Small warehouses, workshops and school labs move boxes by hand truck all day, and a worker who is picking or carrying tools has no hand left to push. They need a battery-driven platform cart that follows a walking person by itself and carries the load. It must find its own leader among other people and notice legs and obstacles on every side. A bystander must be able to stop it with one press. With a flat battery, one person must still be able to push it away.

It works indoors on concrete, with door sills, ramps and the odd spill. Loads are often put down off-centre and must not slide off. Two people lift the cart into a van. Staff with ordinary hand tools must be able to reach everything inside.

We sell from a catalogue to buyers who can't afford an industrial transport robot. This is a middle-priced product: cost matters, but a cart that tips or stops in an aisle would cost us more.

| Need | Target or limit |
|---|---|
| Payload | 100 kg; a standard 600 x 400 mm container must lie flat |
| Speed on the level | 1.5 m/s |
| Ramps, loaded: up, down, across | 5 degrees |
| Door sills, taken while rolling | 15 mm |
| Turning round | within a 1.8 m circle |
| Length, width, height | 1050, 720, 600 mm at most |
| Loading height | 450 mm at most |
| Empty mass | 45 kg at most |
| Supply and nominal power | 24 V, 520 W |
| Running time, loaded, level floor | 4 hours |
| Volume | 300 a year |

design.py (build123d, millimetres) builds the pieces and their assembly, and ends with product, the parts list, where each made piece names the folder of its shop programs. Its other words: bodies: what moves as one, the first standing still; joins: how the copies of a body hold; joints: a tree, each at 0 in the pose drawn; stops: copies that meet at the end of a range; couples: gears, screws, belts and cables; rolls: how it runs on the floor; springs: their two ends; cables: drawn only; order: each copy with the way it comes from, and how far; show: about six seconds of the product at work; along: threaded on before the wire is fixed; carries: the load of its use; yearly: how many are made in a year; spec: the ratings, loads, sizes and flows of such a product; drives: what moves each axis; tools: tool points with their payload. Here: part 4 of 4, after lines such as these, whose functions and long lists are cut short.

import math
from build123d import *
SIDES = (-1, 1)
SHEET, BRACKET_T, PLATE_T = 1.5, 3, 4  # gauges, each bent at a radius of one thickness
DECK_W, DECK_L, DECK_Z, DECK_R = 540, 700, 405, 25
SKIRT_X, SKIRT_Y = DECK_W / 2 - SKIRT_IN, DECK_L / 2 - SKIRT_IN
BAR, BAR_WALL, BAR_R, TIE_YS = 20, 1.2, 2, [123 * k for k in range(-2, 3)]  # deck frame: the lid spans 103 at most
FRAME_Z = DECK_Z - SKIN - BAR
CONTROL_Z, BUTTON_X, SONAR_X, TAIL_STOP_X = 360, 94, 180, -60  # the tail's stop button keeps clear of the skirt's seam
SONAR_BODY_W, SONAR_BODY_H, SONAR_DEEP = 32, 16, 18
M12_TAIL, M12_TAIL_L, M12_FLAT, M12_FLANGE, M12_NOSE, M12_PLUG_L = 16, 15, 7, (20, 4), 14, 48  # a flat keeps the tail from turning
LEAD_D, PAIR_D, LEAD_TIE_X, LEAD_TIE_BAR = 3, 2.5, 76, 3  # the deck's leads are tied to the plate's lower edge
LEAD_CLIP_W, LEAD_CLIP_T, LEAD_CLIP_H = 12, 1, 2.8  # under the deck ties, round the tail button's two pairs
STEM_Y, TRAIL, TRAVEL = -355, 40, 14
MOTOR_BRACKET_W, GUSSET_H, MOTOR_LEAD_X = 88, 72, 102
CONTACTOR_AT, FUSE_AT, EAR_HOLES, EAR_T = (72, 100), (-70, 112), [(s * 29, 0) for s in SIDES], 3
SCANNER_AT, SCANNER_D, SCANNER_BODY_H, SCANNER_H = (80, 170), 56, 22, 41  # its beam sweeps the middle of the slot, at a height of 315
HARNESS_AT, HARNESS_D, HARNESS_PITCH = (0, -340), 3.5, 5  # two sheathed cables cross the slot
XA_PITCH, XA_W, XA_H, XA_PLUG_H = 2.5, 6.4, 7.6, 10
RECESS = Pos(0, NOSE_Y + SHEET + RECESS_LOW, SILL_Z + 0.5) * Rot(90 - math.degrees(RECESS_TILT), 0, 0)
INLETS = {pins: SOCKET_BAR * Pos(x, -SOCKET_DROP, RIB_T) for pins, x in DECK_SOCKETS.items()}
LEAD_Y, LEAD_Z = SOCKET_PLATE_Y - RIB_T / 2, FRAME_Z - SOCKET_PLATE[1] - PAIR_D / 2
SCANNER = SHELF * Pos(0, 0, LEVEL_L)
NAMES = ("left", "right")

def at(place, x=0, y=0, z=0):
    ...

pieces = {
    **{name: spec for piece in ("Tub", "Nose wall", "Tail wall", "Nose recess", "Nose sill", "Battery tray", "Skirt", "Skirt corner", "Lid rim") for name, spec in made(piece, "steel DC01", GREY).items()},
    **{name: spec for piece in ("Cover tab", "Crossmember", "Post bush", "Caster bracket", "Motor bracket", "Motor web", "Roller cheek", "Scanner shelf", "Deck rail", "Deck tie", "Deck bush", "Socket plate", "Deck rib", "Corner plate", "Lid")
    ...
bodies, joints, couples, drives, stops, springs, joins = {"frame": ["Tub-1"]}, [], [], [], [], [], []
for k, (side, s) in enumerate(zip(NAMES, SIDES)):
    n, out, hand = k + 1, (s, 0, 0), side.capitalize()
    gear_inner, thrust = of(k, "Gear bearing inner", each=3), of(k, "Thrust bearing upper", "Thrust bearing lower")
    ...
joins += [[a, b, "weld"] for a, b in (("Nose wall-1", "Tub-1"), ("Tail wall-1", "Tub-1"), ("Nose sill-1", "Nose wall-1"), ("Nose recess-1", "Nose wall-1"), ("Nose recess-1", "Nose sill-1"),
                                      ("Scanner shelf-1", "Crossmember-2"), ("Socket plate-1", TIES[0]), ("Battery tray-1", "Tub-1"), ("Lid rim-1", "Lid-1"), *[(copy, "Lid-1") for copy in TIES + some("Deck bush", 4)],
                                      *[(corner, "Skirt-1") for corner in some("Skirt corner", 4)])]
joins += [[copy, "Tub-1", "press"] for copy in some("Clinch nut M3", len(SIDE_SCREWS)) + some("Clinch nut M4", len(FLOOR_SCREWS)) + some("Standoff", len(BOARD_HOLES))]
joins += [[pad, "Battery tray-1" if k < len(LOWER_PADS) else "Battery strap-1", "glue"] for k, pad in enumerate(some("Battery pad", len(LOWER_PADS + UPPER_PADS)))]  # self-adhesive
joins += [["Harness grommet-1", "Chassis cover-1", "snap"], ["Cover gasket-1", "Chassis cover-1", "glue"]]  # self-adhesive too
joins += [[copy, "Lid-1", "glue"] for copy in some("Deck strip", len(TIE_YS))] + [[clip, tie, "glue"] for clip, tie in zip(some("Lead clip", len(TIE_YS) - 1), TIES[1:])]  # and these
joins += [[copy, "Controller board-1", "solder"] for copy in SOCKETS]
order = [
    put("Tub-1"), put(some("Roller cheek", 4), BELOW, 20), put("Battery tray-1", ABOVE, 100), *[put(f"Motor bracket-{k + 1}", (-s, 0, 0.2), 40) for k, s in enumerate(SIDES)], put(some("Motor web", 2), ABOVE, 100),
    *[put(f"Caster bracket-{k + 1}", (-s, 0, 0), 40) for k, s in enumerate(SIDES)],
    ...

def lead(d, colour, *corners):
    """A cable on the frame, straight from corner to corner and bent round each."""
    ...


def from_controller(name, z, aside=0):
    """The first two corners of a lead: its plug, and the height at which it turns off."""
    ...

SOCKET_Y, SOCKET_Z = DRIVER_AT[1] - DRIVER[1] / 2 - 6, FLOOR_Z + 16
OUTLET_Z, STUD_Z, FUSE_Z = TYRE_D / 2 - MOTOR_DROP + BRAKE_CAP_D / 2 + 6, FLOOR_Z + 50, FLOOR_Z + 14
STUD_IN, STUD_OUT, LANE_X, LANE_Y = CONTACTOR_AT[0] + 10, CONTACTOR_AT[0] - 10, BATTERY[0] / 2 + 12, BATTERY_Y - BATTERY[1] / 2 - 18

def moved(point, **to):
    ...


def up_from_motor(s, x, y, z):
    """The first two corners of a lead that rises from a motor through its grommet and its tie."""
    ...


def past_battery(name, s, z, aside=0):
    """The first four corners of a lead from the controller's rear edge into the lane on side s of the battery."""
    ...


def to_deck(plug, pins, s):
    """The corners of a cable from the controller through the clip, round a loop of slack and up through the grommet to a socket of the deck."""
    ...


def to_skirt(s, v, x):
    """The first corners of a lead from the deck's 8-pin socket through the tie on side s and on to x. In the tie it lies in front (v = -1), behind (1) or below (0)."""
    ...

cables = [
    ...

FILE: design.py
    *[cable for s, brake in zip(SIDES, ("J4", "J5")) for cable in (
        lead(7, "black", *up_from_motor(s, 2.2, 0, 262), (s * (MOTOR_LEAD_X + 2.2), 205, 262), (s * 62, 205, SOCKET_Z), (s * 62, SOCKET_Y, SOCKET_Z)),
        lead(4, "grey", *up_from_motor(s, -3.2, 1.7, 250), (s * (MOTOR_LEAD_X - 3.2), 232, 250), (s * 48, 232, SOCKET_Z + 6), (s * 48, SOCKET_Y, SOCKET_Z + 6)),
        lead(3, "blue", *past_battery(brake, s, 240), (s * LANE_X, 170, 238), (s * (MOTOR_LEAD_X - 2.9), 215, 238), *up_from_motor(s, -2.9, -2.2, 238)[::-1]))],
    lead(3, "grey", *past_battery("J3", 1, 247, -XA_PITCH / 2), (LANE_X + 6, 30, 247), (LANE_X + 6, 66, 218), (CONTACTOR_AT[0], 66, 218), (CONTACTOR_AT[0], CONTACTOR_AT[1] - 20, 218)),
    lead(1.6, "red", *past_battery("J3", 1, 253, XA_PITCH), (LANE_X, 66, 253), (STUD_OUT, 66, STUD_Z), (STUD_OUT, CONTACTOR_AT[1] - 3, STUD_Z)),
    lead(4, "grey", *past_battery("J6", -1, 248), (-LANE_X, 62, 248), (0, 90, 245), (0, 200, SOCKET_Z), (0, SOCKET_Y, SOCKET_Z)),
    lead(3, "grey", *past_battery("J7", -1, 256), (-LANE_X, 58, 256), (-6, 90, 258), (SCANNER_AT[0] - 40, SCANNER_AT[1] - 20, 266), moved(at(SCANNER, -8), z=266), at(SCANNER, -8)),
    lead(3, "grey", *from_controller("J8", 250), (20, -330, 250), at(RECESS, 20, 45, -30), at(RECESS, 20, 45, -SHEET - 9)),
    # The two cables to the deck hang lowest at their clip, so that no drop runs to a plug
    lead(HARNESS_D, "#3a3632", *to_deck("J9", 8, -1)), lead(HARNESS_D, "#3a3632", *to_deck("J2", 4, 1)),
    *[lead(PAIR_D, "#3a3632", tail, moved(tail, y=LEAD_Y + 28), (x, LEAD_Y + 28, tail[2]), (x, -280, tail[2]), moved(tab, y=-300), tab)  # a pair for each channel of the stop
      for s in SIDES for x, tail, tab in [(8 + 2 * s, at(INLETS[4], 0, 2 * s, -M12_TAIL_L), (3.5 * s, -SKIRT_Y + 34, CONTROL_Z + 3.5))]],
    # The tail's button is in series: behind the socket, one core of each pair to the front is crimped to one of the pair to the tail
    *[lead(PAIR_D, "#3a3632", tail, moved(tail, y=3 * s - 172), (x, 3 * s - 140, z), (x, TIE_YS[-1] + 16, z), moved(tab, y=SKIRT_Y - 54), tab)
      for s in SIDES for x, z, tail, tab in [(TAIL_STOP_X + s * LEAD_CLIP_H / 2, FRAME_Z - LEAD_CLIP_T - LEAD_CLIP_H / 2, at(INLETS[4], 1.5 * s - 4.5, -2, -M12_TAIL_L),
                                              (TAIL_STOP_X + 3.5 * s, SKIRT_Y - 34, CONTROL_Z + 3.5))]],
    *[cable for s in SIDES for cable in (
        lead(LEAD_D, "grey", *to_skirt(s, 0, s * 135), (s * 135, -338, CONTROL_Z), (s * (SONAR_X - SONAR_BODY_W / 2), -338, CONTROL_Z)),
        *[lead(PAIR_D, colour, *to_skirt(s, v, x), (x, -290, CONTROL_Z), (x, -SKIRT_Y + 37, CONTROL_Z))
          for v, colour in zip(SIDES, ("blue", "grey")) for x in [s * (BUTTON_X + 5.5 * v)]])]]  # a pair for the lamp, a pair for the contact

product = {
    "name": "Person-following cargo cart",
    "yearly": 300,
    "pieces": pieces, "bodies": bodies, "joins": joins, "joints": joints, "couples": couples, "drives": drives, "stops": stops, "springs": springs, "cables": cables, "order": order,
    "rolls": {"along": [0, -1, 0], "wheels": [[f"{side} {joint}", f"{name}-{k + 1}"] for k, side in enumerate(NAMES) for joint, name in (("wheel", "Drive tyre"), ("caster wheel", "Caster tyre"))]},
    "tools": [{"on": "Lid-1", "at": [0, 0, DECK_Z], "payload_kg": 100}],
    "carries": [{"on": ["Lid-1"], "newtons": 981}],
    "show": [{"move": {"roll": 600}, "seconds": 2}, {"move": {"left spring": TRAVEL, "right spring": TRAVEL}, "seconds": 0.5}, {"move": {"left spring": 0, "right spring": 0}, "seconds": 0.5},
             {"move": {"left swivel": 180, "right swivel": -180}, "seconds": 1.2}, {"move": {"roll": 0}, "seconds": 2}],
    "spec": {"size": [900, 562, 540], "grams": 42500, "volts": 24, "watts": 520},
}
